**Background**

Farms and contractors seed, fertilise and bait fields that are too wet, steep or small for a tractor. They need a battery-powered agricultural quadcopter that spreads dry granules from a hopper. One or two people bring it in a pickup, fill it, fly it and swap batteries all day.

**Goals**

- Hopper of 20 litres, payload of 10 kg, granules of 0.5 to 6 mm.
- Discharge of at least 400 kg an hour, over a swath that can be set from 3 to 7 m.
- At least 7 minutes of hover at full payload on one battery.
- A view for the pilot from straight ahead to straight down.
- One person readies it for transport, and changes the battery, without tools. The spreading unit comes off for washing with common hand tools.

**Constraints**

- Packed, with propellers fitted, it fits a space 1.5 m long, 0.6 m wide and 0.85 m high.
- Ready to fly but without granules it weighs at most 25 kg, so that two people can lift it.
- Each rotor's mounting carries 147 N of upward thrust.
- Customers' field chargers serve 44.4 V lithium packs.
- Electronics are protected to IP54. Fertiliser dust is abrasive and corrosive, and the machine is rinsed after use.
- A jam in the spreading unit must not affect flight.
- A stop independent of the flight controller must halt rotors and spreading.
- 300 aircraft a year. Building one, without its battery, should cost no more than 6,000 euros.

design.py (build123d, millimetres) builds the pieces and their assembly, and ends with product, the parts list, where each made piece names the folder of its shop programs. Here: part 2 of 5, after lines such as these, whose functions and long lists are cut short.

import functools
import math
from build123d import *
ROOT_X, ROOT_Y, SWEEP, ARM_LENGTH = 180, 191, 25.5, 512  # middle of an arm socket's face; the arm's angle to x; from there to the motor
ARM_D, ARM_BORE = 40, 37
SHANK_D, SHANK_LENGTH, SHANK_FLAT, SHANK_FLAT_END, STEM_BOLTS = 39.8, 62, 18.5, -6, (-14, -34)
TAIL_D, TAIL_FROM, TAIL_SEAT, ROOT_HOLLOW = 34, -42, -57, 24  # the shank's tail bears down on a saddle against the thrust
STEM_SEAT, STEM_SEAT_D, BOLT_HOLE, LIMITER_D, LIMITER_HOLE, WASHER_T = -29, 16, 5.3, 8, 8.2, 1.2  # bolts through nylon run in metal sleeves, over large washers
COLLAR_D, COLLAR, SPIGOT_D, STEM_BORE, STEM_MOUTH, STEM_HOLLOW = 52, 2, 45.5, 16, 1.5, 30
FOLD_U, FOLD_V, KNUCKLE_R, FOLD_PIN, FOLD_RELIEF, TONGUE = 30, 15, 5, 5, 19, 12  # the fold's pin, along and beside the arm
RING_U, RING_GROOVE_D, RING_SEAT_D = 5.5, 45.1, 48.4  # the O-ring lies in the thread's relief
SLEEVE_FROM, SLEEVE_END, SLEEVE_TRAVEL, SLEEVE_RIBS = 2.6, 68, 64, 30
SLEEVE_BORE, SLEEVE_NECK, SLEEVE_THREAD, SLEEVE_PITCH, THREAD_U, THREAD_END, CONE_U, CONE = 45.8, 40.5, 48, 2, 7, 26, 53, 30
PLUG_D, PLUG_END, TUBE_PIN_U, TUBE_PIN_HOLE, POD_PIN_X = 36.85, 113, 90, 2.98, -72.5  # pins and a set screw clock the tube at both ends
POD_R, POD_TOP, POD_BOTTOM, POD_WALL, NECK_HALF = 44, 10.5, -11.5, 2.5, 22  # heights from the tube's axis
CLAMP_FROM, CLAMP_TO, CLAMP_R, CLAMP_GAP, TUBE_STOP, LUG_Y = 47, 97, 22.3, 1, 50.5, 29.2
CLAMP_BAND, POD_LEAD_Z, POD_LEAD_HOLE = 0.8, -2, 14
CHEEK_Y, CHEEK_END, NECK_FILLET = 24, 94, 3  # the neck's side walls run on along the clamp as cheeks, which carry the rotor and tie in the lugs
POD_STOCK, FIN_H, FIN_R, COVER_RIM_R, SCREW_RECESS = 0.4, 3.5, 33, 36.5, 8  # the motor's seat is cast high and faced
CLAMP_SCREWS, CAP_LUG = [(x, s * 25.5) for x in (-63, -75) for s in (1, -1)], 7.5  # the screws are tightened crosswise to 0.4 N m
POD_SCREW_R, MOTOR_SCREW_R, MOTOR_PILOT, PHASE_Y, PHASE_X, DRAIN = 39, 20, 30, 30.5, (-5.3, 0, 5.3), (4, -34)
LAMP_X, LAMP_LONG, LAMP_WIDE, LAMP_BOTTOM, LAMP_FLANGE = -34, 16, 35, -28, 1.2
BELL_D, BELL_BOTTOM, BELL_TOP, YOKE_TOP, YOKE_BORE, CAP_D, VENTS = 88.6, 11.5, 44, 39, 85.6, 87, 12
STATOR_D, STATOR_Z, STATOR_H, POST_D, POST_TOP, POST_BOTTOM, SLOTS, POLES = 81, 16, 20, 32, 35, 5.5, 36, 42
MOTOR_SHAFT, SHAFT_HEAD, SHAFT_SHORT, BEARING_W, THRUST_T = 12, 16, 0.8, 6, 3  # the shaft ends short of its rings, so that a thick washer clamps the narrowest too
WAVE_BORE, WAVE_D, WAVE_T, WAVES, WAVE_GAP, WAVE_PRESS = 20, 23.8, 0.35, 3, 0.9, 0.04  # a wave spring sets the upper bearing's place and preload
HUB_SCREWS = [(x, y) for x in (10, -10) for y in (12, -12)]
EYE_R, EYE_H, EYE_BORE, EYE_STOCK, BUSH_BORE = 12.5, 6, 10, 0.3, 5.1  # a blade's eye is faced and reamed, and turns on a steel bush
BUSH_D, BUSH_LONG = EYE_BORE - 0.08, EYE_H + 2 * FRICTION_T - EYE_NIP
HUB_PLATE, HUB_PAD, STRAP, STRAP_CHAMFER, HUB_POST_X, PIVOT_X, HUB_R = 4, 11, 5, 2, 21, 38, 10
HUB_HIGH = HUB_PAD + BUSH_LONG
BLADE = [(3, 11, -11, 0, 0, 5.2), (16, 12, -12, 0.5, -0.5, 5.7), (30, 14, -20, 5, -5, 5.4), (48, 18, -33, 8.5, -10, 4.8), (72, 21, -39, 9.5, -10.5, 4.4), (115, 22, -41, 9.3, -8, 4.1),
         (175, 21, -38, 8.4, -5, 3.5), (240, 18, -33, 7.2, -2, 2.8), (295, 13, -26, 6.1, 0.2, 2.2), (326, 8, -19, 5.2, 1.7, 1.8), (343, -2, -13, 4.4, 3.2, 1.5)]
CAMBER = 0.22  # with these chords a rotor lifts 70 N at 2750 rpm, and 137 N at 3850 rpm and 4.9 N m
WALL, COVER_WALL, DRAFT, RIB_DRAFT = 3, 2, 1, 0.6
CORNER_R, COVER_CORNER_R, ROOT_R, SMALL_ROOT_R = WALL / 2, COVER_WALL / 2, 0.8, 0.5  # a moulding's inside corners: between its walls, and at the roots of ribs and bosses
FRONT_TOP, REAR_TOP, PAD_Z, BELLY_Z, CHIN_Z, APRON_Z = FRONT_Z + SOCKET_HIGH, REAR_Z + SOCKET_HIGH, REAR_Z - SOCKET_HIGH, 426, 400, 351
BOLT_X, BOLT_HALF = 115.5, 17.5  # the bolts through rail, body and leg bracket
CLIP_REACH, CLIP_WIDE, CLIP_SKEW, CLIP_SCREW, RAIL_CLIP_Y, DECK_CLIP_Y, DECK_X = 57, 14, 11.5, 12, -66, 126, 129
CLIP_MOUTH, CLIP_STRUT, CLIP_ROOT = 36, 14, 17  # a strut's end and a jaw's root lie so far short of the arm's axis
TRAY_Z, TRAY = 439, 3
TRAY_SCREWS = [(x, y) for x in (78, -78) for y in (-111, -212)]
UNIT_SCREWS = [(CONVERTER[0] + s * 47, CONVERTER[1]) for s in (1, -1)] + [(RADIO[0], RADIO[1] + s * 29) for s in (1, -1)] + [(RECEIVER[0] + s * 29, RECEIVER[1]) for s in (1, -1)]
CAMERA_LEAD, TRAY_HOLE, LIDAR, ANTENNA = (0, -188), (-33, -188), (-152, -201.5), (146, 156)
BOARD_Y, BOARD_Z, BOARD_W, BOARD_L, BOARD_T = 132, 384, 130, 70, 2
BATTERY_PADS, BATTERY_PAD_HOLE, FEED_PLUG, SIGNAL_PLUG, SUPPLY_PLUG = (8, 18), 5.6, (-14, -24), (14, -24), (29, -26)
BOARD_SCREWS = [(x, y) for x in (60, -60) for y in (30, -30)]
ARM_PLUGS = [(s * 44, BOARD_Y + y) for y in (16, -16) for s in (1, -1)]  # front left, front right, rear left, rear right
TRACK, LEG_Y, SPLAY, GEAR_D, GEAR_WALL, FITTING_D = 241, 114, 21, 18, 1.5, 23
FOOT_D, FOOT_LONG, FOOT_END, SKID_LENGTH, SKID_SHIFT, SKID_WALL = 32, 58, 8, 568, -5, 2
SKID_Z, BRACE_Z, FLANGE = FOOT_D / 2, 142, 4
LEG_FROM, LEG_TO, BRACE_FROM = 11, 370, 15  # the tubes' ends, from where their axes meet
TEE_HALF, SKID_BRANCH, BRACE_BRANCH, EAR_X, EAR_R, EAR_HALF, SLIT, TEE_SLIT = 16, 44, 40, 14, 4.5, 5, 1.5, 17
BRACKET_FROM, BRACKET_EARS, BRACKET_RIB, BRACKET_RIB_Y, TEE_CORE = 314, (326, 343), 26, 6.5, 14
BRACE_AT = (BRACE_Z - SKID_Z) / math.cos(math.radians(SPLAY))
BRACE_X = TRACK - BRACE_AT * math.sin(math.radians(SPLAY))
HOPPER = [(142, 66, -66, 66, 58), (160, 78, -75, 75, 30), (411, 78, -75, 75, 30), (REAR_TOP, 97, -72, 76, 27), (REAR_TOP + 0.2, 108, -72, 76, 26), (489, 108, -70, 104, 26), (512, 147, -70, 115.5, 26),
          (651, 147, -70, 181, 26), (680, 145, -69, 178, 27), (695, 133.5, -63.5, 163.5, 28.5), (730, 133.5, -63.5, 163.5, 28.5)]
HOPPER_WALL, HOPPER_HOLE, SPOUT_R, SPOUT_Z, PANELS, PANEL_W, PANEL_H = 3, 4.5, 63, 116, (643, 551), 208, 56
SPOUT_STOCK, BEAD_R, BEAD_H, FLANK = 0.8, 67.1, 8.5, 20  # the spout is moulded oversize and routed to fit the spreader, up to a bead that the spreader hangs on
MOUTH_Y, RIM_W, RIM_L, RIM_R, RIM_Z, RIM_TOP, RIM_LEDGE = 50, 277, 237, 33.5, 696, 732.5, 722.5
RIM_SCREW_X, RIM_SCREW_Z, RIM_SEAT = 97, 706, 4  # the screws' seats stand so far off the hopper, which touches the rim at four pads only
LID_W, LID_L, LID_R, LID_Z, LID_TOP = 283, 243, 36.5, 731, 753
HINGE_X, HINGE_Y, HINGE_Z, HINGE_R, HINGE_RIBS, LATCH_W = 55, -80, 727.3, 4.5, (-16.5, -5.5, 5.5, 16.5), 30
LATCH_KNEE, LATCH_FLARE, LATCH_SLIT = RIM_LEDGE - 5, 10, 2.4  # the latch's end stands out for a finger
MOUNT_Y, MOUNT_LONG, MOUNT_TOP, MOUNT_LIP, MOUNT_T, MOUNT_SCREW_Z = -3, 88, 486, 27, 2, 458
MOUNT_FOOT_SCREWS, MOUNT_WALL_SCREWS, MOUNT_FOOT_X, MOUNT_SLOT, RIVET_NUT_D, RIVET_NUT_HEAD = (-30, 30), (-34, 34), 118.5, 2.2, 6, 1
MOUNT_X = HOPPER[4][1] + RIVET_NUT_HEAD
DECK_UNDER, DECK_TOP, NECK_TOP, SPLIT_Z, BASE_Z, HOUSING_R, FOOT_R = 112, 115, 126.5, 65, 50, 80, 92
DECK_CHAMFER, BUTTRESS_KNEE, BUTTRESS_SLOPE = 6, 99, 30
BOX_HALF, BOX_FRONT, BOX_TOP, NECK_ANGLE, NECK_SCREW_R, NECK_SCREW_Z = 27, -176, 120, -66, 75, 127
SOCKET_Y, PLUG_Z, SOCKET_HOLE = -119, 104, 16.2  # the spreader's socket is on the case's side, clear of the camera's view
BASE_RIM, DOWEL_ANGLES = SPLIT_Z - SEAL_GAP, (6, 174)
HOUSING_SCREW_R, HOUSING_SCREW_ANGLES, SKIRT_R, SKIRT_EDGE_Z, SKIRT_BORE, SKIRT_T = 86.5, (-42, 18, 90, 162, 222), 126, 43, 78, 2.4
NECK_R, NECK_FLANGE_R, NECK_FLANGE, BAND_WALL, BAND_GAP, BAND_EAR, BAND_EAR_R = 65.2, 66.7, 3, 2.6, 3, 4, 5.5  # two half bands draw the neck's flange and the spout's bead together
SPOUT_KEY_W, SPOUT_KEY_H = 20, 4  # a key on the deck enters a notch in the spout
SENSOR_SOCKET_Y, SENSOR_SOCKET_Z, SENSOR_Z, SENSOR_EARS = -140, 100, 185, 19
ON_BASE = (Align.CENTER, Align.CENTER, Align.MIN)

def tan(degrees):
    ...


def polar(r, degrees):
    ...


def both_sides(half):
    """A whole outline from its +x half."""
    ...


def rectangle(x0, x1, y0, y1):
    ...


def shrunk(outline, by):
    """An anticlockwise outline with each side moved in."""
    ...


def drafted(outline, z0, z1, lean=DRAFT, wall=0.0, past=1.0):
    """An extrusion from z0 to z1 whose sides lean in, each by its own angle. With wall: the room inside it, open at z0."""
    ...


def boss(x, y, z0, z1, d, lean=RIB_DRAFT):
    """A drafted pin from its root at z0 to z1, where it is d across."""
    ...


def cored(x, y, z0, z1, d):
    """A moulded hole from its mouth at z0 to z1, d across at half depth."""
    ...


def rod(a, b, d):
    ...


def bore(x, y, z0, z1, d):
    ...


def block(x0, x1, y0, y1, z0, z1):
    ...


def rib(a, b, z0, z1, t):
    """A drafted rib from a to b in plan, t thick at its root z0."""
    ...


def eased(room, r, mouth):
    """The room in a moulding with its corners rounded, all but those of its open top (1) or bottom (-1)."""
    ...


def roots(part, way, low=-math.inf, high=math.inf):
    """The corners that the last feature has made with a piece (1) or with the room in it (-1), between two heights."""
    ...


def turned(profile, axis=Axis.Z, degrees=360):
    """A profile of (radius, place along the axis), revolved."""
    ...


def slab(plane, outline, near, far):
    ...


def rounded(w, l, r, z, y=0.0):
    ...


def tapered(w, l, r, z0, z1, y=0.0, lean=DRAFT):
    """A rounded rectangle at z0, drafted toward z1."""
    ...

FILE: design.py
def make_arm_clip():
    """Its nylon jaws snap over a folded arm, which lies askew in the waisted ring. x runs out from the face that it is screwed to."""
    half, seat, lip, jaw, root = CLIP_WIDE / 2, ARM_D / 2 + 0.3, CLIP_MOUTH / 2, Pos(CLIP_REACH, 0, 0) * Rot(90, 0, 0), CLIP_REACH - CLIP_STRUT
    with BuildPart() as part:
        with BuildSketch(Plane.YZ):  # foot
            RectangleRounded(2 * CLIP_SCREW + 10, 36, 5)
            with GridLocations(2 * CLIP_SCREW, 0, 2, 1):
                Circle(1.9, mode=Mode.SUBTRACT)
        extrude(amount=5)
        add(slab(Plane.XY, [*((4 + (CLIP_SCREW - abs(y)) * tan(RIB_DRAFT), y) for y in (-20, 0, 20)), (-1, 20), (-1, -20)], -20, 20), mode=Mode.INTERSECT)
        for s in (1, -1):  # struts
            add(two_ways([(x, s * z) for x, z in ((2, 13.3), (14, 9.6), (root, 15), (root, 18), (14, 13), (2, 17))][::s], half - 1))
        add(jaw * turned([(0, -half), (seat + 4.3, -half), (seat + 4.6, 0), (seat + 4.3, half), (0, half)]))
        add(two_ways(rectangle(CLIP_REACH + 5, CLIP_REACH + 20, -lip - 5.3, lip + 5.3), half))  # flared lips
        add(jaw * turned([(0, -half), (seat + half * tan(CLIP_SKEW), -half), (seat, 0), (seat + half * tan(CLIP_SKEW), half), (0, half)]), mode=Mode.SUBTRACT)
        add(two_ways([(CLIP_REACH + x, z) for x, z in ((4, -lip), (10.5, -lip), (19, -lip - 3.3), (19, -30), (40, 0), (19, 30), (19, lip + 3.3), (10.5, lip), (4, lip))], half + 1, -DRAFT), mode=Mode.SUBTRACT)
    return part.part


def make_electronics_tray():
    with BuildPart() as part:
        with BuildSketch():
            Polygon(*both_sides([(36, -244), (70, -238), (84, -218), (84, -168), (58, -160), (58, -117), (84, -117), (84, -104.5), (72, -104.5), (64, -99)]), align=None)
            fillet(vertices(), 3)
            with Locations(*TRAY_SCREWS):
                Circle(1.6, mode=Mode.SUBTRACT)
            with Locations(*UNIT_SCREWS):
                Circle(1.5, mode=Mode.SUBTRACT)
            with Locations(TRAY_HOLE):
                Circle(5, mode=Mode.SUBTRACT)
        extrude(amount=TRAY)
    return part.part


def make_damping_pad():
    with BuildPart() as part:
        with BuildSketch():
            RectangleRounded(44, 52, 4)
        extrude(amount=4)
    return part.part


def circuit_board(w, l, screws, thickness):
    with BuildPart() as part:
        with BuildSketch():
            Rectangle(w, l)
            with Locations(*screws):
                Circle(1.6, mode=Mode.SUBTRACT)
        extrude(amount=thickness)
    return part.part


def make_distribution_board():
    with BuildPart() as part:
        add(circuit_board(BOARD_W, BOARD_L, BOARD_SCREWS, BOARD_T))
        add([bore(x + s * 3.6, y - BOARD_Y, 0, BOARD_T, 4.5) for x, y in ARM_PLUGS for s in (1, -1)] + [bore(s * BATTERY_PADS[0], BATTERY_PADS[1], 0, BOARD_T, BATTERY_PAD_HOLE) for s in (1, -1)], mode=Mode.SUBTRACT)
    return part.part


# ---------------------------------------------------------------- landing gear

ACROSS = Plane((0, 0, 0), x_dir=(1, 0, 0), z_dir=(0, -1, 0))  # a fitting's parting plane; its y is z
LEGS = [Location((sx * TRACK, sy * LEG_Y, SKID_Z), (0, 0, 90 - 90 * sx)) * Rot(0, -SPLAY, 0) for sy in (-1, 1) for sx in (1, -1)]  # z runs up the leg, x outward
SKID_TEES = [leg * Rot(0, 0, 90) for leg in LEGS]
BRACE_TEES = [leg * Pos(0, 0, BRACE_AT) * Rot(0, SPLAY - 90, 0) for leg in LEGS]
LEG_TOP = (PAD_Z - SKID_Z) / math.cos(math.radians(SPLAY))
BRACKETS = [leg * Pos(0, 0, LEG_TOP) * Rot(0, SPLAY, 0) for leg in LEGS]  # origin where the leg's axis meets the body
ON_LEG = Rot(0, -SPLAY, 0) * Pos(0, 0, -LEG_TOP)
BRACKET_BOLT = BOLT_X - (TRACK - LEG_TOP * math.sin(math.radians(SPLAY)))


def two_ways(outline, half, lean=DRAFT):
    """An outline in x and z, drafted to both sides of the parting."""
    return [ACROSS * drafted(outline, 0, s * half, lean) for s in (1, -1)]


def ear(x, z, inward):
    """A clamp's lug, with flat seats for screw and nut."""
    return [*(ACROSS * boss(x, z, 0, s * EAR_HALF, 2 * EAR_R, DRAFT) for s in (1, -1)), *two_ways(rectangle(*sorted((x, x + inward)), z - EAR_R + 0.4, z + EAR_R - 0.4), EAR_HALF - 0.3)]


def tee(branch, start, tilt, blend=0.0):
    """A ring on one tube and a slit socket, along z, for the end of another; blend rounds the corner between them."""
    with BuildPart() as part:
        add(Rot(0, tilt, 0) * turned([(0, -TEE_HALF), (FITTING_D / 2 - 0.6, -TEE_HALF), (FITTING_D / 2, 0.6 - TEE_HALF), (FITTING_D / 2, TEE_HALF - 0.6), (FITTING_D / 2 - 0.6, TEE_HALF), (0, TEE_HALF)], Axis.X))
        add(bore(0, 0, 0, branch, FITTING_D - 0.4))
        if blend:
            fillet(roots(part, 1), blend)
        for s in (1, -1):
            add([*ear(s * EAR_X, branch - 6, -s * 5), ACROSS * boss(0, 0, s * 9.5, s * 12, 7, 5)])
        add([Rot(0, tilt, 0) * rod((-20, 0, 0), (20, 0, 0), GEAR_D + 0.1), turned([(0, start), (GEAR_D / 2, start), (GEAR_D / 2, branch - 0.6), (GEAR_D / 2 + 0.6, branch), (0, branch)])], mode=Mode.SUBTRACT)
        add(block(-25, 25, -SLIT / 2, SLIT / 2, branch - TEE_SLIT, branch + 1), mode=Mode.SUBTRACT)
        add([rod((x, -15, z), (x, 15, z), 3.2) for x, z in ((EAR_X, branch - 6), (-EAR_X, branch - 6), (0, 0))], mode=Mode.SUBTRACT)
    return part.part


def make_skid_tee():
    return tee(SKID_BRANCH, LEG_FROM, 0, CORNER_R)


def brace_clamp(side):
    """The brace's tee is two half shells."""
    with BuildPart() as part:
        add(tee(BRACE_BRANCH, BRACE_FROM, -SPLAY))
        if side < 0:  # the right half takes the screws' threads
            add([ACROSS * boss(x, BRACE_BRANCH - 6, 0, 9, 6.4, 2) for x in (EAR_X, -EAR_X)])
            add([ACROSS * cored(x, BRACE_BRANCH - 6, 9, 0, 2.3) for x in (EAR_X, -EAR_X)], mode=Mode.SUBTRACT)
        add(bore(0, 0, 0, BRACE_FROM, TEE_CORE), mode=Mode.SUBTRACT)
        add(block(-40, 40, *sorted((side * SLIT / 2, -side * 40)), -40, 60), mode=Mode.SUBTRACT)
    return part.part


def make_left_brace_clamp():
    return brace_clamp(1)


def make_right_brace_clamp():
    return brace_clamp(-1)


def bracket_core():
    """The leg's seat as moulded: drafted, and drilled to size afterwards."""
    return turned([(0, BRACKET_FROM), (GEAR_D / 2 + 0.6, BRACKET_FROM), (GEAR_D / 2 - 0.2, BRACKET_FROM + 0.8), (GEAR_D / 2 - 0.8, LEG_TO), (TEE_CORE / 2, LEG_TO), (TEE_CORE / 2 - 0.3, LEG_TOP + 6), (0, LEG_TOP + 6)])


def bracket_pocket():
    """Cores out the flange above the ribs"""
    return drafted(rectangle(9.6, 25, -5, 5), LEG_TOP, LEG_TOP - 12.4, 1.5)


def bracket_moulding():
    half = BOLT_HALF + 7
    with BuildPart() as flange:
        add(slab(Plane.YZ, both_sides([(0, -FLANGE - (BOLT_HALF - 4) * tan(0.55)), (half, 11 * tan(0.55) - FLANGE), (half, 0)]), -30, 40))
        for y in (-BRACKET_RIB_Y, 0, BRACKET_RIB_Y):  # outer ribs, drafted outward
            add(slab(Plane.XZ, [(2, -2), (12, -BRACKET_RIB), (20.5 - abs(y) / 4, -BRACKET_RIB), (34, -2)], -y - 2, 2 - y) & Plane.YZ * drafted(rectangle(y - 1.6, y + 1.6, -40, 5), 0, 35, 0.8))
        add(slab(Plane.XZ, [(8, -2), (8, -FLANGE - 0.5 - 24 * tan(SPLAY + 1)), (32, -FLANGE - 0.5), (32, -2)], -BRACKET_RIB_Y, BRACKET_RIB_Y))  # the gaps end square to the leg
        add(slab(Plane.XY, [(3 + x, y) for x, y in [(28, 0), *both_sides([(27.6, half - 3), (24.6, half + 0.1)]), (-28, 0), *both_sides([(-27.6, 3 - half), (-24.6, -half - 0.1)])]], -30, 0), mode=Mode.INTERSECT)
    with BuildPart() as part:
        add(ON_LEG * bore(0, 0, BRACKET_FROM, LEG_TOP + 6, FITTING_D + 1))
        add(two_ways([(-24, -2), (2, -52), (8, -40), (-6, -2)], 1.6))  # inner web
        for z in BRACKET_EARS:
            add([ON_LEG * solid for solid in ear(EAR_X + 0.5, z, -5)])
        add(block(-40, 40, -30, 30, 0, 20), mode=Mode.SUBTRACT)
        add(flange.part)
        add([ON_LEG * bracket_core(), ON_LEG * bracket_pocket()], mode=Mode.SUBTRACT)
        add(ON_LEG * block(0, 25, -SLIT / 2, SLIT / 2, BRACKET_FROM - 1, BRACKET_EARS[1] + 6), mode=Mode.SUBTRACT)
        add([ON_LEG * rod((EAR_X + 0.5, -15, z), (EAR_X + 0.5, 15, z), 3.2) for z in BRACKET_EARS], mode=Mode.SUBTRACT)
    return part.part


def make_leg_bracket():
    with BuildPart() as part:
        add(bracket_moulding())
        add(ON_LEG * turned([(0, BRACKET_FROM), (GEAR_D / 2, BRACKET_FROM), (GEAR_D / 2, LEG_TO), (0, LEG_TO + GEAR_D / 2 * tan(31))]), mode=Mode.SUBTRACT)
        add([bore(BRACKET_BOLT, y, 1, -FLANGE - 1, LIMITER_HOLE) for y in (BOLT_HALF, -BOLT_HALF)], mode=Mode.SUBTRACT)
    return part.part


def gear_tube(start, end, holes, wall=GEAR_WALL):
    with BuildPart() as part:
        with BuildSketch(Plane.XY.offset(start)):
            Circle(GEAR_D / 2)
            Circle(GEAR_D / 2 - wall, mode=Mode.SUBTRACT)
        extrude(amount=end - start)
        for z in holes:
            add(rod((0, -GEAR_D, z), (0, GEAR_D, z), 3.2), mode=Mode.SUBTRACT)
    return part.part


LEG_TUBE = (LEG_FROM, LEG_TO, [BRACE_AT])
BRACE_TUBE = (BRACE_FROM - BRACE_X, BRACE_X - BRACE_FROM, [])
SKID_TUBE = (SKID_SHIFT - SKID_LENGTH / 2, SKID_SHIFT + SKID_LENGTH / 2, [-LEG_Y, LEG_Y], SKID_WALL)


def make_leg():
    return gear_tube(*LEG_TUBE)


def make_brace():
    return gear_tube(*BRACE_TUBE)


def make_skid():
    return gear_tube(*SKID_TUBE)


def make_foot():
    with BuildPart() as part:
        Cylinder(FOOT_D / 2, FOOT_LONG, align=ON_BASE)
        fillet(edges().filter_by(GeomType.CIRCLE), 2.5)
        for z in (6, 11, FOOT_LONG - 11, FOOT_LONG - 6):
            add(turned([(FOOT_D / 2 - 1, z - 0.5), (FOOT_D / 2 + 1, z - 1.2), (FOOT_D / 2 + 1, z + 1.2), (FOOT_D / 2 - 1, z + 0.5)]), mode=Mode.SUBTRACT)
        add(two_ways(rectangle(3 - FOOT_D / 2, FOOT_D / 2 - 3, -0.3, 1), 0.4, 2))  # the mould's seam across the end
        add(turned([(0, FOOT_END), (GEAR_D / 2 - 0.2, FOOT_END), (GEAR_D / 2 - 0.2, FOOT_LONG - 1), (GEAR_D / 2 + 0.8, FOOT_LONG), (0, FOOT_LONG)]), mode=Mode.SUBTRACT)
    return part.part


# ---------------------------------------------------------------- arms, motors and propellers

ROOT_OUTSIDE = [(TAIL_D / 2 - 1, -SHANK_LENGTH), (TAIL_D / 2, 1 - SHANK_LENGTH), (TAIL_D / 2, TAIL_FROM - 3), (SHANK_D / 2, TAIL_FROM), (SHANK_D / 2, 0),
                (COLLAR_D / 2, 0), (COLLAR_D / 2, COLLAR), (SLEEVE_THREAD / 2, COLLAR), (SLEEVE_THREAD / 2, THREAD_END - 1.2), (SPIGOT_D / 2, THREAD_END), (SPIGOT_D / 2, FOLD_U + KNUCKLE_R)]
ROOT_INSIDE = [(ROOT_HOLLOW / 2 + 1.5, -SHANK_LENGTH), (ROOT_HOLLOW / 2, 1.5 - SHANK_LENGTH), (ROOT_HOLLOW / 2, 2), (STEM_BORE / 2, 10),
               (STEM_BORE / 2, FOLD_U - STEM_MOUTH), (STEM_BORE / 2 + STEM_MOUTH, FOLD_U), (STEM_BORE / 2 + STEM_MOUTH, FOLD_U + KNUCKLE_R)]


def on_cone(d):
    """Where the lock's cone is d across."""
    return d / 2, CONE_U + (SPIGOT_D - d) / 2 / tan(CONE)


STEM_OUTSIDE = [(PLUG_D / 2 - 0.6, PLUG_END), (PLUG_D / 2, PLUG_END - 1.5), (PLUG_D / 2, SLEEVE_END), (ARM_D / 2, SLEEVE_END), on_cone(ARM_D), on_cone(SPIGOT_D), (SPIGOT_D / 2, FOLD_U - KNUCKLE_R)]
STEM_INSIDE = [(STEM_HOLLOW / 2 + 2, PLUG_END), (STEM_HOLLOW / 2 + 1, PLUG_END - 1), (STEM_HOLLOW / 2 + 1, CONE_U + 5), (STEM_BORE / 2, CONE_U - 3),
               (STEM_BORE / 2, FOLD_U + STEM_MOUTH), (STEM_BORE / 2 + STEM_MOUTH, FOLD_U), (STEM_BORE / 2 + STEM_MOUTH, FOLD_U - KNUCKLE_R)]
TONGUE_WALL, TONGUE_FILLET = 6.5, 4.2  # the arm stem is cut back to here beside its tongue


def knuckle(back, half):
    """A hinge eye round the fold's pin, on a bar that runs back to its stem."""
    return [bore(FOLD_U, FOLD_V, -half, half, 2 * KNUCKLE_R), block(*sorted((FOLD_U, back)), FOLD_V - KNUCKLE_R, FOLD_V + KNUCKLE_R, -half, half)]


def make_root_stem():
    with BuildPart() as fork:
        add(block(-SHANK_LENGTH, FOLD_U, -30, FOLD_V - KNUCKLE_R, -30, 30))
        add([block(-SHANK_LENGTH, FOLD_U - FOLD_RELIEF, 0, 30, -30, 30), *knuckle(0, 30)])
        add(block(FOLD_U - FOLD_RELIEF, 60, 0, 30, -TONGUE / 2 - 0.05, TONGUE / 2 + 0.05), mode=Mode.SUBTRACT)
    with BuildPart() as part:
        add(turned(ROOT_OUTSIDE + ROOT_INSIDE[::-1], Axis.X))
        add(turned(rectangle(RING_GROOVE_D / 2, 30, COLLAR, THREAD_U), Axis.X), mode=Mode.SUBTRACT)
        add(fork.part, mode=Mode.INTERSECT)
        add([block(-60, SHANK_FLAT_END, -20, 20, *sorted((s * SHANK_FLAT, s * 30))) for s in (1, -1)], mode=Mode.SUBTRACT)
        add([bore(u, 0, -30, 30, BOLT_HOLE) for u in STEM_BOLTS] + [bore(FOLD_U, FOLD_V, -30, 30, FOLD_PIN - 0.02)], mode=Mode.SUBTRACT)
    return part.part


def make_arm_stem():
    with BuildPart() as tongue:
        with BuildSketch(Plane.YZ.offset(FOLD_U)):
            Polygon(*[(y, z) for z, y in both_sides([(30, -30), (30, TONGUE_WALL), (TONGUE / 2 - 0.05, TONGUE_WALL), (TONGUE / 2 - 0.05, FOLD_V)])][::-1], align=None)
            fillet([v for v in vertices() if abs(v.X - TONGUE_WALL) < 0.01 and abs(v.Y) < TONGUE], TONGUE_FILLET)
        extrude(amount=120)
        add([block(FOLD_U + FOLD_RELIEF, 150, 0, 30, -30, 30), *knuckle(60, TONGUE / 2 - 0.05)])
    with BuildPart() as part:
        add(turned(STEM_OUTSIDE + STEM_INSIDE[::-1], Axis.X))
        add(tongue.part, mode=Mode.INTERSECT)
        add([bore(FOLD_U, FOLD_V, -30, 30, FOLD_PIN + 0.1), bore(TUBE_PIN_U, 0, -30, 30, TUBE_PIN_HOLE)], mode=Mode.SUBTRACT)
    return part.part


SLEEVE_INSIDE = [(RING_SEAT_D / 2 + 0.5, SLEEVE_FROM), (RING_SEAT_D / 2, SLEEVE_FROM + 1.2), (RING_SEAT_D / 2, THREAD_U + 1), (SLEEVE_THREAD / 2, THREAD_U + 1), (SLEEVE_THREAD / 2, THREAD_END + 3),
                 (SLEEVE_BORE / 2, THREAD_END + 3), on_cone(SLEEVE_BORE), on_cone(SLEEVE_NECK), (SLEEVE_NECK / 2, SLEEVE_END)]

def sleeve_outside():
    with BuildPart() as part:
        add(turned([(0, SLEEVE_FROM), (27.2, SLEEVE_FROM), (26.7, 44), (25.4, 58), (25.2, SLEEVE_END - 1.5), (24, SLEEVE_END), (0, SLEEVE_END)], Axis.X))
        grip = Plane.YZ * drafted(rectangle(25, 28.3, -1.3, 1.3), SLEEVE_FROM, 56, 0.6)
        with BuildPart() as one:
            add(grip)
            add(turned([(27.9, 40), (25.3, 56.5), (32, 56.5), (32, 40)], Axis.X), mode=Mode.SUBTRACT)
        add([Rot(360 * k / SLEEVE_RIBS, 0, 0) * one.solid() for k in range(SLEEVE_RIBS)])
    return part.part


def make_lock_sleeve():
    """Screws onto the root stem; its cone centres the arm stem and draws the two butt faces together."""
    with BuildPart() as part:
        add(sleeve_outside())
        add(turned([(0, SLEEVE_FROM), *SLEEVE_INSIDE, (0, SLEEVE_END)], Axis.X), mode=Mode.SUBTRACT)
    return part.part


def make_arm_tube():
    with BuildPart() as part:
        with BuildSketch(Plane.YZ.offset(SLEEVE_END)):
            Circle(ARM_D / 2)
            Circle(ARM_BORE / 2, mode=Mode.SUBTRACT)
        extrude(amount=ARM_LENGTH - TUBE_STOP - SLEEVE_END)
        add([bore(TUBE_PIN_U, 0, -30, 30, 3), bore(ARM_LENGTH + POD_PIN_X, 0, -30, 0, 4.1)], mode=Mode.SUBTRACT)
    return part.part


POD_SCREWS, MOTOR_SCREWS = ([polar(r, 45 + 90 * k) for k in range(4)] for r in (POD_SCREW_R, MOTOR_SCREW_R))


def clamp_half(side, lug):
    """Half of the tube clamp, above (1) or below (-1) the tube's axis, with its bands and lugs."""
    r, a, b = CLAMP_R, -CLAMP_TO, -CLAMP_FROM
    with BuildPart() as part:
        bands = [p for x in (a + 1, a + 20, a + 39) for p in ((r, x), (r + CLAMP_BAND, x + 1), (r + CLAMP_BAND, x + 8), (r, x + 9))]
        add(turned([(0, a - 0.4), (r, a), *bands, (r, b), (0, b + 0.4)], Axis.X))
        add(block(-120, 0, -40, 40, *sorted((side * CLAMP_GAP / 2, -side * 40))), mode=Mode.SUBTRACT)
        for s in (1, -1):
            add(drafted(rectangle(CLAMP_SCREWS[2][0] - 4.5, CLAMP_SCREWS[0][0] + 4.5, *sorted((s * 17, s * LUG_Y))), side * CLAMP_GAP / 2, side * 4.5, 2))
        add([boss(x, y, side * 4, side * lug, 6.4, 2) for x, y in CLAMP_SCREWS])
    return part.part


def tube_seat():
    return turned([(0, -CLAMP_TO - 1), (ARM_D / 2 + 1.2, -CLAMP_TO - 1), (ARM_D / 2, -CLAMP_TO + 0.6), (ARM_D / 2, -TUBE_STOP), (0, -TUBE_STOP + 0.8)], Axis.X)


def pod_room(wall):
    top = POD_TOP - wall - 0.5
    with BuildPart() as room:
        add(boss(0, 0, POD_BOTTOM - 1, top, 2 * (POD_R - wall) - 1.8, 2))
        add(drafted(rectangle(-CLAMP_FROM + wall - 2, -30, wall - NECK_HALF, NECK_HALF - wall), POD_BOTTOM - 1, top, 2))
    return room.part


def pod_casting():
    with BuildPart() as room:
        add(pod_room(POD_WALL))
        fillet(faces().sort_by(Axis.X)[0].edges().sort_by(Axis.Z)[1:3], NECK_FILLET)
        add([boss(x, y, POD_TOP, POD_BOTTOM, 6, 2) for x, y in POD_SCREWS], mode=Mode.SUBTRACT)
    with BuildPart() as neck:
        for back, z in ((1.5 - TUBE_STOP, POD_TOP + POD_STOCK), (-CHEEK_END, POD_BOTTOM)):
            add(drafted(rectangle(back, -30, -CHEEK_Y, CHEEK_Y), -CLAMP_GAP / 2, z, 1.5))
        fillet(edges().filter_by(Axis.Y).group_by(Axis.Z)[1].sort_by(Axis.X)[1], NECK_FILLET)
    with BuildPart() as part:
        add([boss(0, 0, 0, z, 2 * POD_R - 0.6, 1.5) for z in (POD_TOP + POD_STOCK, POD_BOTTOM)])
        add([neck.part, clamp_half(-1, 10)])
        add([room.part, tube_seat()], mode=Mode.SUBTRACT)
        add(block(-CLAMP_FROM + 1.5, 0, -NECK_HALF - 3, NECK_HALF + 3, -40, POD_BOTTOM), mode=Mode.SUBTRACT)
        add([drafted(rectangle(-9, 9, PHASE_Y - 3.6, PHASE_Y + 3.6), POD_TOP - 4, POD_TOP + 1, 3), boss(0, 0, POD_TOP - 4, POD_TOP + 1, MOTOR_PILOT - 1, 3)], mode=Mode.SUBTRACT)
    return part.part


def make_motor_pod():
    with BuildPart() as part:
        add(pod_casting())
        split(bisect_by=Plane.XY.offset(POD_TOP), keep=Keep.BOTTOM)
        add([bore(0, 0, 0, POD_TOP + 1, MOTOR_PILOT), rod((-60, 0, POD_LEAD_Z), (-40, 0, POD_LEAD_Z), POD_LEAD_HOLE), bore(POD_PIN_X, 0, -30, -10, 4)], mode=Mode.SUBTRACT)
        add([bore(x, y, 0, POD_TOP + 1, 4.3) for x, y in MOTOR_SCREWS], mode=Mode.SUBTRACT)
        add([Pos(x, y, POD_BOTTOM) * turned([(0, 0), (1.5, 0), (1.5, 10), (1.25, 10), (1.25, 12.5), (0, 12.5)]) for x, y in POD_SCREWS] + [bore(x, y, 0, -11, 3) for x, y in CLAMP_SCREWS], mode=Mode.SUBTRACT)
    return part.part


def cap_notch():
    """Where the clamp cap clears the pod's neck."""
    return drafted(rectangle(-TUBE_STOP - 1, 1.5 - CLAMP_FROM, -30, 30), 0, POD_TOP + 0.4, 3.5)


def make_clamp_cap():
    with BuildPart() as part:
        add([clamp_half(1, CAP_LUG), drafted(rectangle(-CHEEK_END, -TUBE_STOP, -CHEEK_Y, CHEEK_Y), CLAMP_GAP / 2, CAP_LUG, 1.5)])
        add([tube_seat(), cap_notch()], mode=Mode.SUBTRACT)
        add([boss(x, y, 0, CAP_LUG + 0.5, 3.3, 2) for x, y in CLAMP_SCREWS], mode=Mode.SUBTRACT)
    return part.part


LAMP = rectangle(LAMP_X - LAMP_LONG / 2, LAMP_X + LAMP_LONG / 2, -LAMP_WIDE / 2, LAMP_WIDE / 2)


def make_pod_cover():
    """Closes the pod from below and cools the controller that lies on it."""
    under = POD_BOTTOM - POD_WALL
    with BuildPart() as rim:  # bevelled, and open at the lamp and the screws
        add(turned([(COVER_RIM_R - 0.3, under), (POD_R - 1, under), (COVER_RIM_R + 2, under - FIN_H), (COVER_RIM_R, under - FIN_H)]))
        add(drafted(rectangle(-60, -20, -NECK_HALF, NECK_HALF), under, under - 5, -3), mode=Mode.SUBTRACT)
        with PolarLocations(POD_SCREW_R, 4, 45):
            add(drafted(rectangle(-6, 10, -SCREW_RECESS / 2, SCREW_RECESS / 2), under, under - 5, -3), mode=Mode.SUBTRACT)
    with BuildPart() as part:
        add([boss(0, 0, POD_BOTTOM, under, 2 * POD_R - 2, 3), drafted(rectangle(-CLAMP_FROM + 1.7, -30, 0.5 - NECK_HALF, NECK_HALF - 0.5), POD_BOTTOM, under, 3)])
        add(rim.part)
        for y in range(-28, 29, 7):  # fins
            add(drafted(rectangle(-20 if abs(y) < 25 else -14, math.sqrt(FIN_R ** 2 - y * y) - 2 * (abs(y) > 20), y - 1.1, y + 1.1), under + 0.5, under - FIN_H, 3))
        add(boss(0, 0, under + 0.5, under - 7.5, 16, 35))
        add(boss(0, 0, POD_BOTTOM + 0.5, under - 5, 14, 35), mode=Mode.SUBTRACT)
        add(drafted(shrunk(LAMP, -0.1), POD_BOTTOM + 0.5, under - 0.5, -3), mode=Mode.SUBTRACT)
        add([boss(x, y, POD_BOTTOM + 1, under - 1, 3.2, 2) for x, y in [*POD_SCREWS, DRAIN]], mode=Mode.SUBTRACT)
    return part.part


def make_lamp_cover():
    with BuildPart() as part:
        with Locations((LAMP_X, 0, 0)):
            add(tapered(LAMP_LONG, LAMP_WIDE, 4.5, POD_BOTTOM, LAMP_BOTTOM, lean=2))
        fillet(faces().sort_by(Axis.Z)[0].edges(), 3)
        add(drafted(shrunk(LAMP, -LAMP_FLANGE), POD_BOTTOM + LAMP_FLANGE, POD_BOTTOM))
        with Locations((LAMP_X, 0, 0)):
            add(eased(tapered(LAMP_LONG - 3, LAMP_WIDE - 3, 3, POD_BOTTOM + 2, LAMP_BOTTOM + 1.8, lean=2), CORNER_R, 1), mode=Mode.SUBTRACT)
    return part.part


BASE_OUTSIDE = [(POST_D / 2 - 0.6, POST_TOP), (POST_D / 2 - 0.02, POST_TOP - 0.6), (POST_D / 2 - 0.02, STATOR_Z), (24, STATOR_Z), (24, POD_TOP), (MOTOR_PILOT / 2 - 0.04, POD_TOP), (MOTOR_PILOT / 2 - 0.04, POST_BOTTOM + 0.5),
                (MOTOR_PILOT / 2 - 0.5, POST_BOTTOM)]
# Of the two 6901 bearings the lower is pressed in and takes the thrust. The upper slides on its spring to where the clamped inner rings put it, and retaining compound sets it there against creep.
SEAT_D, FLOATING_SEAT_D = 23.992, 24.03
SPRING_SEAT = POST_TOP - BEARING_W - WAVE_GAP
BASE_INSIDE = [(12.4, POST_TOP), (FLOATING_SEAT_D / 2, POST_TOP - 0.4), (FLOATING_SEAT_D / 2, SPRING_SEAT), (10.5, SPRING_SEAT),
               (10.5, POST_BOTTOM + BEARING_W), (SEAT_D / 2, POST_BOTTOM + BEARING_W), (SEAT_D / 2, POST_BOTTOM + 0.4), (12.4, POST_BOTTOM)]


def make_stator_post():
    with BuildPart() as part:
        add(turned(BASE_OUTSIDE + BASE_INSIDE[::-1]))
        add([bore(x, y, POD_TOP, STATOR_Z, 4) for x, y in MOTOR_SCREWS], mode=Mode.SUBTRACT)
    return part.part


CAP_SPIGOT_D, CAP_SPIGOT_END = YOKE_BORE - 0.04, STATOR_Z + STATOR_H  # centres the magnet ring, which is bonded to spigot and shoulder with heat-resistant epoxy
CAP_OUTSIDE = [(CAP_D / 2 - 0.8, BELL_TOP), (CAP_D / 2, BELL_TOP - 0.8), (CAP_D / 2, YOKE_TOP), (CAP_SPIGOT_D / 2, YOKE_TOP), (CAP_SPIGOT_D / 2, CAP_SPIGOT_END + 0.5), (CAP_SPIGOT_D / 2 - 0.3, CAP_SPIGOT_END + 0.1)]
CAP_WEB, CAP_RIM_R, CAP_BOSS_R, CAP_BOSS_Z, CAP_HUB_R = 41.6, 41, 20, 37, 7.5
VENT_D, VENT_R, VENT_Z, VENT_H = 16, 47.5, 39.6, 2  # a vent is the bite of a slot cutter, above the spigot


def make_bell_cap():
    with BuildPart() as part:
        add(turned([*CAP_OUTSIDE, (CAP_RIM_R, CAP_OUTSIDE[-1][1]), (CAP_RIM_R, CAP_WEB), (CAP_BOSS_R, CAP_WEB), (CAP_BOSS_R, CAP_BOSS_Z), (CAP_HUB_R, CAP_BOSS_Z), (CAP_HUB_R, POST_TOP), (MOTOR_SHAFT / 2 - 0.01, POST_TOP),
                    (MOTOR_SHAFT / 2 - 0.01, BELL_TOP - 0.5), (MOTOR_SHAFT / 2 + 0.5, BELL_TOP)]))
        with PolarLocations(VENT_R, VENTS):
            add(bore(0, 0, VENT_Z, VENT_Z + VENT_H, VENT_D), mode=Mode.SUBTRACT)
        add([bore(x, y, 0, BELL_TOP, 3) for x, y in HUB_SCREWS], mode=Mode.SUBTRACT)
    return part.part


SHAFT_END = POST_BOTTOM + SHAFT_SHORT
MOTOR_SHAFT_OUTSIDE = [(MOTOR_SHAFT / 2 - 0.5, SHAFT_END), (MOTOR_SHAFT / 2 - 0.005, SHAFT_END + 0.5), (MOTOR_SHAFT / 2 - 0.005, POST_TOP), (MOTOR_SHAFT / 2 + 0.01, POST_TOP + 0.5), (MOTOR_SHAFT / 2 + 0.01, BELL_TOP),
                       (SHAFT_HEAD / 2 - 0.03, BELL_TOP), (SHAFT_HEAD / 2 - 0.03, BELL_TOP + 2.5), (SHAFT_HEAD / 2 - 0.5, BELL_TOP + 3)]


def make_motor_shaft():
    with BuildPart() as part:
        add(turned([(2.5, SHAFT_END), *MOTOR_SHAFT_OUTSIDE, (0, BELL_TOP + 3), (0, SHAFT_END + 17.3), (2.1, SHAFT_END + 16), (2.1, SHAFT_END + 12), (2.5, SHAFT_END + 12)]))
    return part.part


SPACER_D, SPACER_BORE, SPACER_LONG = 15, 12.2, POST_TOP - POST_BOTTOM - 2 * BEARING_W


def make_bearing_spacer():
    """Lets the thrust screw clamp both inner rings without loading the balls."""
    return ring(SPACER_BORE, SPACER_D, SPACER_LONG)


def make_bearing_spring():
    """1.4 high when free and 30 N in its gap; its crests are drawn into the upper bearing's outer ring."""
    swing = (WAVE_GAP + WAVE_PRESS - WAVE_T) / 2
    with BuildPart() as part:
        rims = [Edge.make_spline([(*polar(d / 2, a), swing * (1 - math.cos(math.radians(WAVES * a)))) for a in range(0, 360, 10)], periodic=True) for d in (WAVE_BORE, WAVE_D)]
        add(Solid.extrude(Face.make_surface_from_curves(*rims), (0, 0, WAVE_T)))
    return part.part


def make_stator():
    with BuildPart() as part:
        with BuildSketch(Plane.XY.offset(STATOR_Z)):
            Circle(26.5)
            with PolarLocations(32.5, SLOTS):
                Rectangle(14, 2.4)
            with PolarLocations(STATOR_D / 2 - 0.9, SLOTS):
                Rectangle(1.6, 5.4)
            Circle(POST_D / 2, mode=Mode.SUBTRACT)
        extrude(amount=STATOR_H)
        with PolarLocations(0, SLOTS):  # coils
            add(slab(Plane.XY, [(27, -2.1), (38.5, -3), (38.5, 3), (27, 2.1)], STATOR_Z - 2.5, STATOR_Z + STATOR_H + 2.5))
    return part.part


def make_magnet_ring():
    with BuildPart() as part:
        add(turned(rectangle(YOKE_BORE / 2, BELL_D / 2, BELL_BOTTOM, YOKE_TOP)))
        with PolarLocations(0, POLES):  # magnets
            add(block(STATOR_D / 2 + 0.5, YOKE_BORE / 2 + 0.2, -2.5, 2.5, STATOR_Z, STATOR_Z + STATOR_H))
    return part.part


def make_speed_controller():
    with BuildPart() as part:
        add(tapered(52, 50, 10, POD_BOTTOM, POD_BOTTOM + 9, lean=0.5).moved(Pos(4, 0, 0)))
        add([rod((26, y - 8, POD_BOTTOM + 8), (26, y + 8, POD_BOTTOM + 8), 9) for y in (-9, 9)])  # capacitors
        add(block(-8.5, 8.5, 24, PHASE_Y + 3.5, POD_BOTTOM, POD_BOTTOM + 6))  # sockets of the phase leads
        add(block(-38, -20, 7, 15, POD_BOTTOM + 2, POD_BOTTOM + 3.6))  # tongue with the position lamp
        add(bore(LAMP_X, 11, POD_BOTTOM + 2, POD_BOTTOM - 3, 5))
    return part.part


HUB_WIDE, HUB_BOSS_R, HUB_STEP_X, HUB_POST_D = 2 * HUB_R, 20, HUB_POST_X - 5, 8


def hub_outline():
    with BuildSketch() as outline:
        SlotCenterToCenter(2 * PIVOT_X, HUB_WIDE)
        Circle(HUB_BOSS_R)
        fillet([v for v in vertices() if abs(v.X) < HUB_BOSS_R and abs(abs(v.Y) - HUB_R) < 0.01], 6.5)
    return outline.sketch


def make_propeller_hub():
    with BuildPart() as part:
        extrude(hub_outline(), amount=HUB_PAD)
        add(block(-HUB_STEP_X, HUB_STEP_X, -30, 30, HUB_PLATE, HUB_PAD), mode=Mode.SUBTRACT)
        for s in (1, -1):
            add(bore(s * HUB_POST_X, 0, HUB_PAD, HUB_HIGH, HUB_POST_D))
            add([bore(s * HUB_POST_X, 0, 0, HUB_HIGH, 4), bore(s * PIVOT_X, 0, 0, HUB_PAD, 5)], mode=Mode.SUBTRACT)
        add([bore(0, 0, 0, HUB_PLATE, SHAFT_HEAD)] + [bore(x, y, 0, HUB_PLATE, 3.2) for x, y in HUB_SCREWS], mode=Mode.SUBTRACT)
    return part.part


def make_hub_strap():
    with BuildPart() as part:
        with BuildSketch():
            SlotCenterToCenter(2 * PIVOT_X, HUB_WIDE - 2)
        extrude(amount=STRAP)
        chamfer(faces().sort_by(Axis.Z)[-1].edges(), STRAP_CHAMFER)
        with Locations((PIVOT_X, 0, STRAP), (-PIVOT_X, 0, STRAP)):
            CounterSinkHole(2.6, 5.6, counter_sink_angle=90)
        with Locations((HUB_POST_X, 0, STRAP), (-HUB_POST_X, 0, STRAP)):
            Hole(2.1)
    return part.part


def make_blade_bush():
    """The bolt clamps it between hub and strap; the blade turns on it."""
    with BuildPart() as part:
        add(ring(BUSH_BORE, BUSH_D, BUSH_LONG))
        chamfer(faces().sort_by(Axis.Z)[-1].outer_wire().edges(), 0.3)
    return part.part


def camber(row, share):
    """A point of a blade section's middle line; share runs from the leading edge (0) to the trailing edge (1)."""
    x, lead, trail, z_lead, z_trail, _ = row
    return x, lead + (trail - lead) * share, z_lead + (z_trail - z_lead) * share + CAMBER * max(lead - trail - 16, 0) * share * (1 - share)


def airfoil(row, hand):
    thick = {1: 0, 0.8: 0.45, 0.55: 0.86, 0.3: 1, 0.13: 0.85, 0.04: 0.52}  # of the greatest thickness, over a land at the trailing edge
    half = lambda share: 0.45 * min(share * 8, 1) + (row[5] / 2 - 0.45) * thick.get(share, 0)
    points = [Vector(x, hand * y, z + side * half(share)) for side, shares in ((1, list(thick)), (0, [0]), (-1, list(thick)[::-1])) for share in shares for x, y, z in [camber(row, share)]]
    steps = [math.copysign(math.sqrt(share), side) for side, shares in ((-1, list(thick)), (1, [0]), (1, list(thick)[::-1])) for share in shares]
    return Wire([Edge.make_spline(points, parameters=steps), Edge.make_line(points[-1], points[0])])


def blade_moulding(hand):
    with BuildPart() as part:
        add(Solid.make_loft([airfoil(row, hand) for row in BLADE]))
        with BuildSketch(Plane.XZ):
            with BuildLine():
                Polyline((0.5 - EYE_R, EYE_H / 2), (0, EYE_H / 2), (0, -EYE_H / 2), (0.5 - EYE_R, -EYE_H / 2))
                ThreePointArc((0.5 - EYE_R, -EYE_H / 2), (-EYE_R, 0), (0.5 - EYE_R, EYE_H / 2))
            make_face()
        revolve(axis=Axis.Z)
        add(boss(0, 0, EYE_H / 2 - 0.5, EYE_H / 2 + EYE_STOCK, 2 * EYE_R - 3, 3))
        add(bore(0, 0, -EYE_H, EYE_H, EYE_BORE - 0.6), mode=Mode.SUBTRACT)
    return part.part


def blade(hand):
    with BuildPart() as part:
        add(blade_moulding(hand))
        add([bore(0, 0, EYE_H / 2, EYE_H, 2 * EYE_R), bore(0, 0, -EYE_H, EYE_H, EYE_BORE)], mode=Mode.SUBTRACT)
    return part.part


def make_anticlockwise_blade():
    return blade(1)


def make_clockwise_blade():
    return blade(-1)


# ---------------------------------------------------------------- hopper

def hopper_rows(wall):
    """The hopper's rows, moved in by wall."""
    rows = []
    for k, (z, half, front, rear, r) in enumerate(HOPPER):
        a, b = HOPPER[max(k - 1, 0)], HOPPER[min(k + 1, len(HOPPER) - 1)]
        slopes = [math.atan2(q[1] - p[1], q[0] - p[0]) for p, q in ((a, HOPPER[k]), (HOPPER[k], b)) if p is not q]
        mean, mitre = sum(slopes) / len(slopes), wall / math.cos((slopes[-1] - slopes[0]) / 2)
        up, fall = mitre * math.sin(mean), (b[3] - a[3]) / (b[0] - a[0])
        rows.append((z + up, half - mitre * math.cos(mean), front + wall + up * (b[2] - a[2]) / (b[0] - a[0]), rear - wall * math.hypot(1, fall) + up * fall, r - wall))
    return rows


def panel(z, w, h, face, deep, wall):
    """A recess in the hopper's front, with sloping edges."""
    return ACROSS * Pos(0, 0, -face - wall) * tapered(w + wall, h + wall, 12 + wall / 2, 0.5, -deep, z, 45)


@functools.cache
def hopper_hull(wall=0.0, past=0.0):
    """The hopper's outside or the room in it; past opens mouth and spout."""
    rows = hopper_rows(wall)
    rows[0], rows[-1] = (HOPPER[0][0] + wall, *(v + math.copysign(wall / 4, v) for v in rows[0][1:])), (rows[-1][0] + past, *rows[-1][1:])
    with BuildPart() as hull:
        add(Solid.make_loft([rounded(2 * half, rear - front, r, z, (front + rear) / 2) for z, half, front, rear, r in rows], True))
        add(bore(0, 0, SPOUT_Z - past, HOPPER[0][0] + 8, 2 * (SPOUT_R + SPOUT_STOCK - wall)))
        low, high = NECK_TOP - SPOUT_STOCK + wall, NECK_TOP + BEAD_H - wall * tan(45 - FLANK / 2)
        add(turned([(0, low), (BEAD_R - wall, low), (BEAD_R - wall, high), (SPOUT_R - wall, high + (BEAD_R - SPOUT_R) * tan(FLANK)), (0, high + (BEAD_R - SPOUT_R) * tan(FLANK))]))  # bead
        if wall:
            add(turned([(0, low - 2), (SPOUT_R + SPOUT_STOCK - wall - 0.2, low - 2), (BEAD_R - wall - 0.4, low + 0.2), (0, low + 0.2)]))
            add(turned([(0, HOPPER[0][0]), (SPOUT_R - wall - 0.4, HOPPER[0][0]), (SPOUT_R + 0.1, HOPPER[0][0] + wall + 0.5), (0, HOPPER[0][0] + wall + 0.5)]))
        add([panel(z, PANEL_W, PANEL_H, HOPPER[6][2], 3, wall) for z in PANELS], mode=Mode.SUBTRACT)
        add([panel(198, 82, 58, HOPPER[1][2], 2.5, wall), panel(335, 66, 130, HOPPER[1][2], 2, wall)], mode=Mode.SUBTRACT)
    return hull.part


def hopper_holes():
    """Holes for the screws of rim, mounts and level sensor: point, direction, diameter."""
    return ([((s * RIM_SCREW_X, y, RIM_SCREW_Z), (0, way, 0), HOPPER_HOLE) for y, way in ((HOPPER[-1][2], 1), (HOPPER[-1][3], -1)) for s in (1, -1)]
            + [((s * HOPPER[4][1], MOUNT_Y + y, MOUNT_SCREW_Z), (-s, 0, 0), RIVET_NUT_D) for s in (1, -1) for y in MOUNT_WALL_SCREWS]
            + [((-HOPPER[1][1], s * SENSOR_EARS, SENSOR_Z), (1, 0, 0), 3.4) for s in (1, -1)])


def make_hopper():
    with BuildPart() as part:
        add(hopper_hull())
        add([hopper_hull(HOPPER_WALL, 1), turned(rectangle(SPOUT_R, BEAD_R + 1, SPOUT_Z - 1, NECK_TOP))], mode=Mode.SUBTRACT)
        add(block(-SPOUT_KEY_W / 2, SPOUT_KEY_W / 2, 0, BEAD_R, SPOUT_Z - 1, SPOUT_Z + SPOUT_KEY_H), mode=Mode.SUBTRACT)
        add([rod(Vector(at) - Vector(way), Vector(at) + Vector(way) * 6, d) for at, way, d in hopper_holes()], mode=Mode.SUBTRACT)
    return part.part


def hinge_fin(x, t, outline, root, tip):
    """A drafted fin across the lid's hinge, with a round eye; outline is in y and z."""
    with BuildPart() as part:
        with BuildSketch(Plane.YZ.offset(x)):
            Polygon(*outline, align=None)
            with Locations((HINGE_Y, HINGE_Z)):
                Circle(HINGE_R)
        extrude(amount=t, both=True)
        add(rib((x, HINGE_Y - 20), (x, HINGE_Y + 20), root, tip, t), mode=Mode.INTERSECT)
    return part.part


def rim_windows(side):
    """The screws' recesses and the slot between them, in the rim's front (1) or back (-1)."""
    wall = Location((0, MOUTH_Y, 0), (0, 0, 90 - 90 * side)) * Location(ACROSS.offset(-HOPPER[-1][2] + MOUTH_Y)) * Pos(0, RIM_SCREW_Z)
    cuts = [drafted(rectangle(-16, 16, -4, 4), 7.5, 0, 2)]
    for x in (RIM_SCREW_X, -RIM_SCREW_X):
        cuts += [drafted(rectangle(x - 7, x + 7, -4.4, 4.4), 7.5, RIM_SEAT, 2), bore(x, 0, 0, 6, HOPPER_HOLE)]
    return [wall * cut for cut in cuts]


def rim_moulding():
    front, rear, neck = MOUTH_Y - RIM_L / 2, MOUTH_Y + RIM_L / 2, HOPPER[-1][0]
    with BuildPart() as part:
        add([tapered(RIM_W, RIM_L, RIM_R, RIM_LEDGE, z, MOUTH_Y, 0.5) for z in (RIM_Z, RIM_TOP)])
        for x in (HINGE_X, -HINGE_X):
            add(drafted(rectangle(x - 20, x + 20, HINGE_Y - 8, front + 1), RIM_LEDGE, RIM_LEDGE - 2.5))  # the open lid lies on this ledge
            add([drafted(rectangle(x + d - 1.1, x + d + 1.1, HINGE_Y - 7, front + 1), RIM_LEDGE - 2, RIM_LEDGE - 14, [45, 1, 1, 1]) for d in (-18, -6, 6, 18)])
            for d in (-12.8, 0, 12.8):
                add(hinge_fin(x + d, 3.6, [(HINGE_Y - HINGE_R - 0.1, RIM_LEDGE - 1), (front + 1, RIM_LEDGE - 1), (front + 1, HINGE_Z + 1), (HINGE_Y - HINGE_R + 0.05, HINGE_Z + 0.5)], RIM_LEDGE - 1, RIM_TOP))
        add(slab(Plane.YZ, [(rear - 1, RIM_LEDGE), (rear + 2.2, RIM_LEDGE), (rear + 2.2, RIM_LEDGE + 0.8), (rear - 1, RIM_LEDGE + 6.5)], -8, 8))  # catch for the lid's latch
        add(tapered(RIM_W - 5.6, RIM_L - 5.6, RIM_R - 2.8, RIM_Z - 1, neck, MOUTH_Y, 0.5), mode=Mode.SUBTRACT)
        add(tapered(RIM_W - 18, RIM_L - 18, RIM_R - 9, neck - 1, RIM_TOP + 1, MOUTH_Y, 2), mode=Mode.SUBTRACT)
        for y0, y1 in ((front + 1.5, HOPPER[-1][2]), (HOPPER[-1][3], rear - 1.5)):  # pads, to which the screws draw the hopper's neck
            add([drafted(rectangle(x - 8, x + 8, y0, y1), neck, RIM_Z + 1, 0.5) for x in (RIM_SCREW_X, -RIM_SCREW_X)])
        add(rim_windows(1) + rim_windows(-1), mode=Mode.SUBTRACT)
        add([drafted(rectangle(*sorted((s * (RIM_W / 2 - 0.9), s * (RIM_W / 2 + 2))), MOUTH_Y - 0.8, MOUTH_Y + 0.8), RIM_Z - 1, RIM_LEDGE - 3) for s in (1, -1)], mode=Mode.SUBTRACT)  # seams down its sides
    return part.part


def make_hopper_rim():
    with BuildPart() as part:
        add(rim_moulding())
        add([rod((x - 20, HINGE_Y, HINGE_Z), (x + 20, HINGE_Y, HINGE_Z), 2.95) for x in (HINGE_X, -HINGE_X)], mode=Mode.SUBTRACT)
    return part.part


LID_STEP, LATCH_ROOT = RIM_TOP + 2, LID_TOP - 5  # the ledge in the lid that presses on the gasket


def latch_slits():
    rear = MOUTH_Y + LID_L / 2
    return [drafted(rectangle(*sorted((s * LATCH_W / 2, s * (LATCH_W / 2 + LATCH_SLIT))), rear - 3.2, rear + 3), LID_Z - 1, LATCH_ROOT) for s in (1, -1)]


def latch_grip():
    """The latch's flared end."""
    inner, outer = (MOUTH_Y + LID_L / 2 + v for v in (-1.75, 0.35))
    low = LATCH_KNEE - LATCH_FLARE
    return slab(Plane.YZ, [(inner, LATCH_KNEE + 1), (inner, LATCH_KNEE - 1), (inner + LATCH_FLARE - 1, low), (outer + LATCH_FLARE - 1, low + 0.2), (outer + LATCH_FLARE - 1, low + 1), (outer, LATCH_KNEE), (outer, LATCH_KNEE + 1)],
                0.5 - LATCH_W / 2, LATCH_W / 2 - 0.5)


def lid_moulding():
    front, rear = MOUTH_Y - LID_L / 2, MOUTH_Y + LID_L / 2
    with BuildPart() as lip:  # presses on the gasket
        add(tapered(RIM_W - 7, RIM_L - 7, RIM_R - 3.5, LID_TOP - 1, LID_STEP, MOUTH_Y, 0.6))
        add(tapered(RIM_W - 10.6, RIM_L - 10.6, RIM_R - 5.3, LID_TOP, LID_STEP - 1, MOUTH_Y, -0.6), mode=Mode.SUBTRACT)
    with BuildPart() as part:
        add(tapered(LID_W, LID_L, LID_R, LID_Z, LID_TOP, MOUTH_Y))
        fillet(faces().sort_by(Axis.Z)[-1].edges(), 3)
        add(tapered(LID_W + 2, LID_L + 2, LID_R + 1, LID_Z, LID_Z + 3, MOUTH_Y))  # bead
        lean = polar(HINGE_R, 160)
        fin = [(HINGE_Y + lean[0], HINGE_Z + lean[1]), (HINGE_Y + 3, HINGE_Z - 3), (front + 1, LID_Z), (front + 1, LID_TOP - 2.5), (HINGE_Y + lean[0] + (LID_TOP - 2.5 - HINGE_Z - lean[1]) * tan(20), LID_TOP - 2.5)]
        add([hinge_fin(s * HINGE_X + d, 3, fin, HINGE_Z - HINGE_R - 1, LID_TOP) for s in (1, -1) for d in HINGE_RIBS])
        fillet(roots(part, 1, LID_Z + 4, LID_TOP - 4), SMALL_ROOT_R)
        add(eased(tapered(LID_W - 4, LID_L - 4, LID_R - 2, LID_Z - 0.1, LID_TOP - COVER_WALL, MOUTH_Y), COVER_CORNER_R, -1), mode=Mode.SUBTRACT)
        add(lip.part)
        fillet(roots(part, 1), ROOT_R)
        add([rib((x, front + 7.5), (x, rear - 7.5), LID_TOP - 1, LID_TOP - 7, 1.4) for x in (-60, 0, 60)])
        fillet(roots(part, 1), SMALL_ROOT_R)
        add(latch_slits(), mode=Mode.SUBTRACT)
        add(drafted(rectangle(-LATCH_W / 2, LATCH_W / 2, rear - 2, rear + 0.6), LID_Z, LATCH_KNEE))  # latch
        add(latch_grip())
        add(block(-9, 9, rear - 3, rear + 2, RIM_LEDGE - 0.2, LID_Z - 1), mode=Mode.SUBTRACT)
    return part.part


def make_lid():
    with BuildPart() as part:
        add(lid_moulding())
        add([rod((x - 20, HINGE_Y, HINGE_Z), (x + 20, HINGE_Y, HINGE_Z), 3.2) for x in (HINGE_X, -HINGE_X)], mode=Mode.SUBTRACT)
    return part.part


def make_lid_gasket():
    with BuildPart() as part:
        with BuildSketch():
            RectangleRounded(RIM_W - 2, RIM_L - 2, RIM_R - 1)
            RectangleRounded(RIM_W - 16, RIM_L - 16, RIM_R - 8, mode=Mode.SUBTRACT)
        extrude(amount=3)
    return part.part


MOUNT_FOOT, MOUNT_HIGH, MOUNT_BEND, MOUNT_NOTCH, MOUNT_NOTCH_AT, MOUNT_FOOT_AT = 15, MOUNT_TOP - REAR_TOP, 2, 10, 9, MOUNT_FOOT_X - MOUNT_X


def make_hopper_mount():
    """A channel on the rail that two thumb screws hold the hopper's waist to; its slots suit it to the moulding. x runs out from the hopper."""
    with BuildPart() as part:
        with BuildSketch(Plane.XZ):
            with Locations((MOUNT_LIP, MOUNT_HIGH / 2)):
                RectangleRounded(2 * MOUNT_LIP, MOUNT_HIGH, MOUNT_BEND + MOUNT_T)
                RectangleRounded(2 * (MOUNT_LIP - MOUNT_T), MOUNT_HIGH - 2 * MOUNT_T, MOUNT_BEND, mode=Mode.SUBTRACT)
        extrude(amount=MOUNT_LONG / 2, both=True)
        add([block(MOUNT_LIP, 60, -60, 60, -1, 60), block(MOUNT_FOOT, 60, -60, 60, -1, 10), block(MOUNT_NOTCH_AT, 60, -MOUNT_NOTCH / 2, MOUNT_NOTCH / 2, 20, 60)], mode=Mode.SUBTRACT)
        with BuildSketch():
            with Locations(*[(MOUNT_FOOT_AT, y) for y in MOUNT_FOOT_SCREWS]):
                SlotCenterToCenter(MOUNT_SLOT, 3.8)
        extrude(amount=MOUNT_T, mode=Mode.SUBTRACT)
        add([bore(MOUNT_FOOT_AT + 2.5, y, 20, 60, 9) for y in MOUNT_FOOT_SCREWS], mode=Mode.SUBTRACT)
        add([rod((-1, y, MOUNT_SCREW_Z - REAR_TOP), (4, y, MOUNT_SCREW_Z - REAR_TOP), HOPPER_HOLE) for y in MOUNT_WALL_SCREWS], mode=Mode.SUBTRACT)
    return part.part


# ---------------------------------------------------------------- spreader

HOUSING_SCREWS, DOWELS = ([polar(HOUSING_SCREW_R, a) for a in angles] for angles in (HOUSING_SCREW_ANGLES, DOWEL_ANGLES))

SENSOR_SOCKET, SOCKET = (Location(Plane((-BOX_HALF + (z - SPLIT_Z) * tan(DRAFT), y, z), x_dir=(0, 1, 0), z_dir=(-1, 0, tan(DRAFT)))) for y, z in ((SENSOR_SOCKET_Y, SENSOR_SOCKET_Z), (SOCKET_Y, PLUG_Z)))
ON_NECK = Rot(0, 0, NECK_ANGLE)
DISC_SEAT_D, DISC_SEAT_R = 21.98, 10.7  # for a 608 bearing: as bored, and its radius as moulded


def lower_flank(r):
    """A point of the cone under the neck's flange."""
    return r, NECK_TOP - NECK_FLANGE - (NECK_FLANGE_R - r) * tan(FLANK)


def upper_flank(r):
    """A point of the cone over the spout's bead."""
    return r, NECK_TOP + BEAD_H + (BEAD_R - r) * tan(FLANK)


def buttress(wall, reach=(0, 0)):
    """A buttress on +x or, with wall, the room in it; reach widens it to either side."""
    roof = drafted(rectangle(0, FOOT_R - 2.5 + (BUTTRESS_KNEE - SPLIT_Z) * (tan(BUTTRESS_SLOPE) - tan(7)), -40, 40), SPLIT_Z, DECK_TOP, [0, BUTTRESS_SLOPE, 0, 0], wall)
    return drafted(rectangle(60, FOOT_R - 2.5, -19 - reach[0], 19 + reach[1]), SPLIT_Z, DECK_TOP, [8, 7, 8, 1], wall) & roof


def housing_drum(wall=0.0):
    with BuildPart() as drum:
        add(boss(0, 0, SPLIT_Z - wall, DECK_TOP - wall, 2 * (HOUSING_R - wall), 2))
        chamfer(faces().sort_by(Axis.Z)[-1].edges(), DECK_CHAMFER - wall * (2 - math.sqrt(2)))
    return drum.part


def housing_box(wall=0.0):
    return drafted(rectangle(-BOX_HALF, BOX_HALF, BOX_FRONT + 1, -69 + 2 * wall), SPLIT_Z, DECK_TOP, DRAFT, wall)
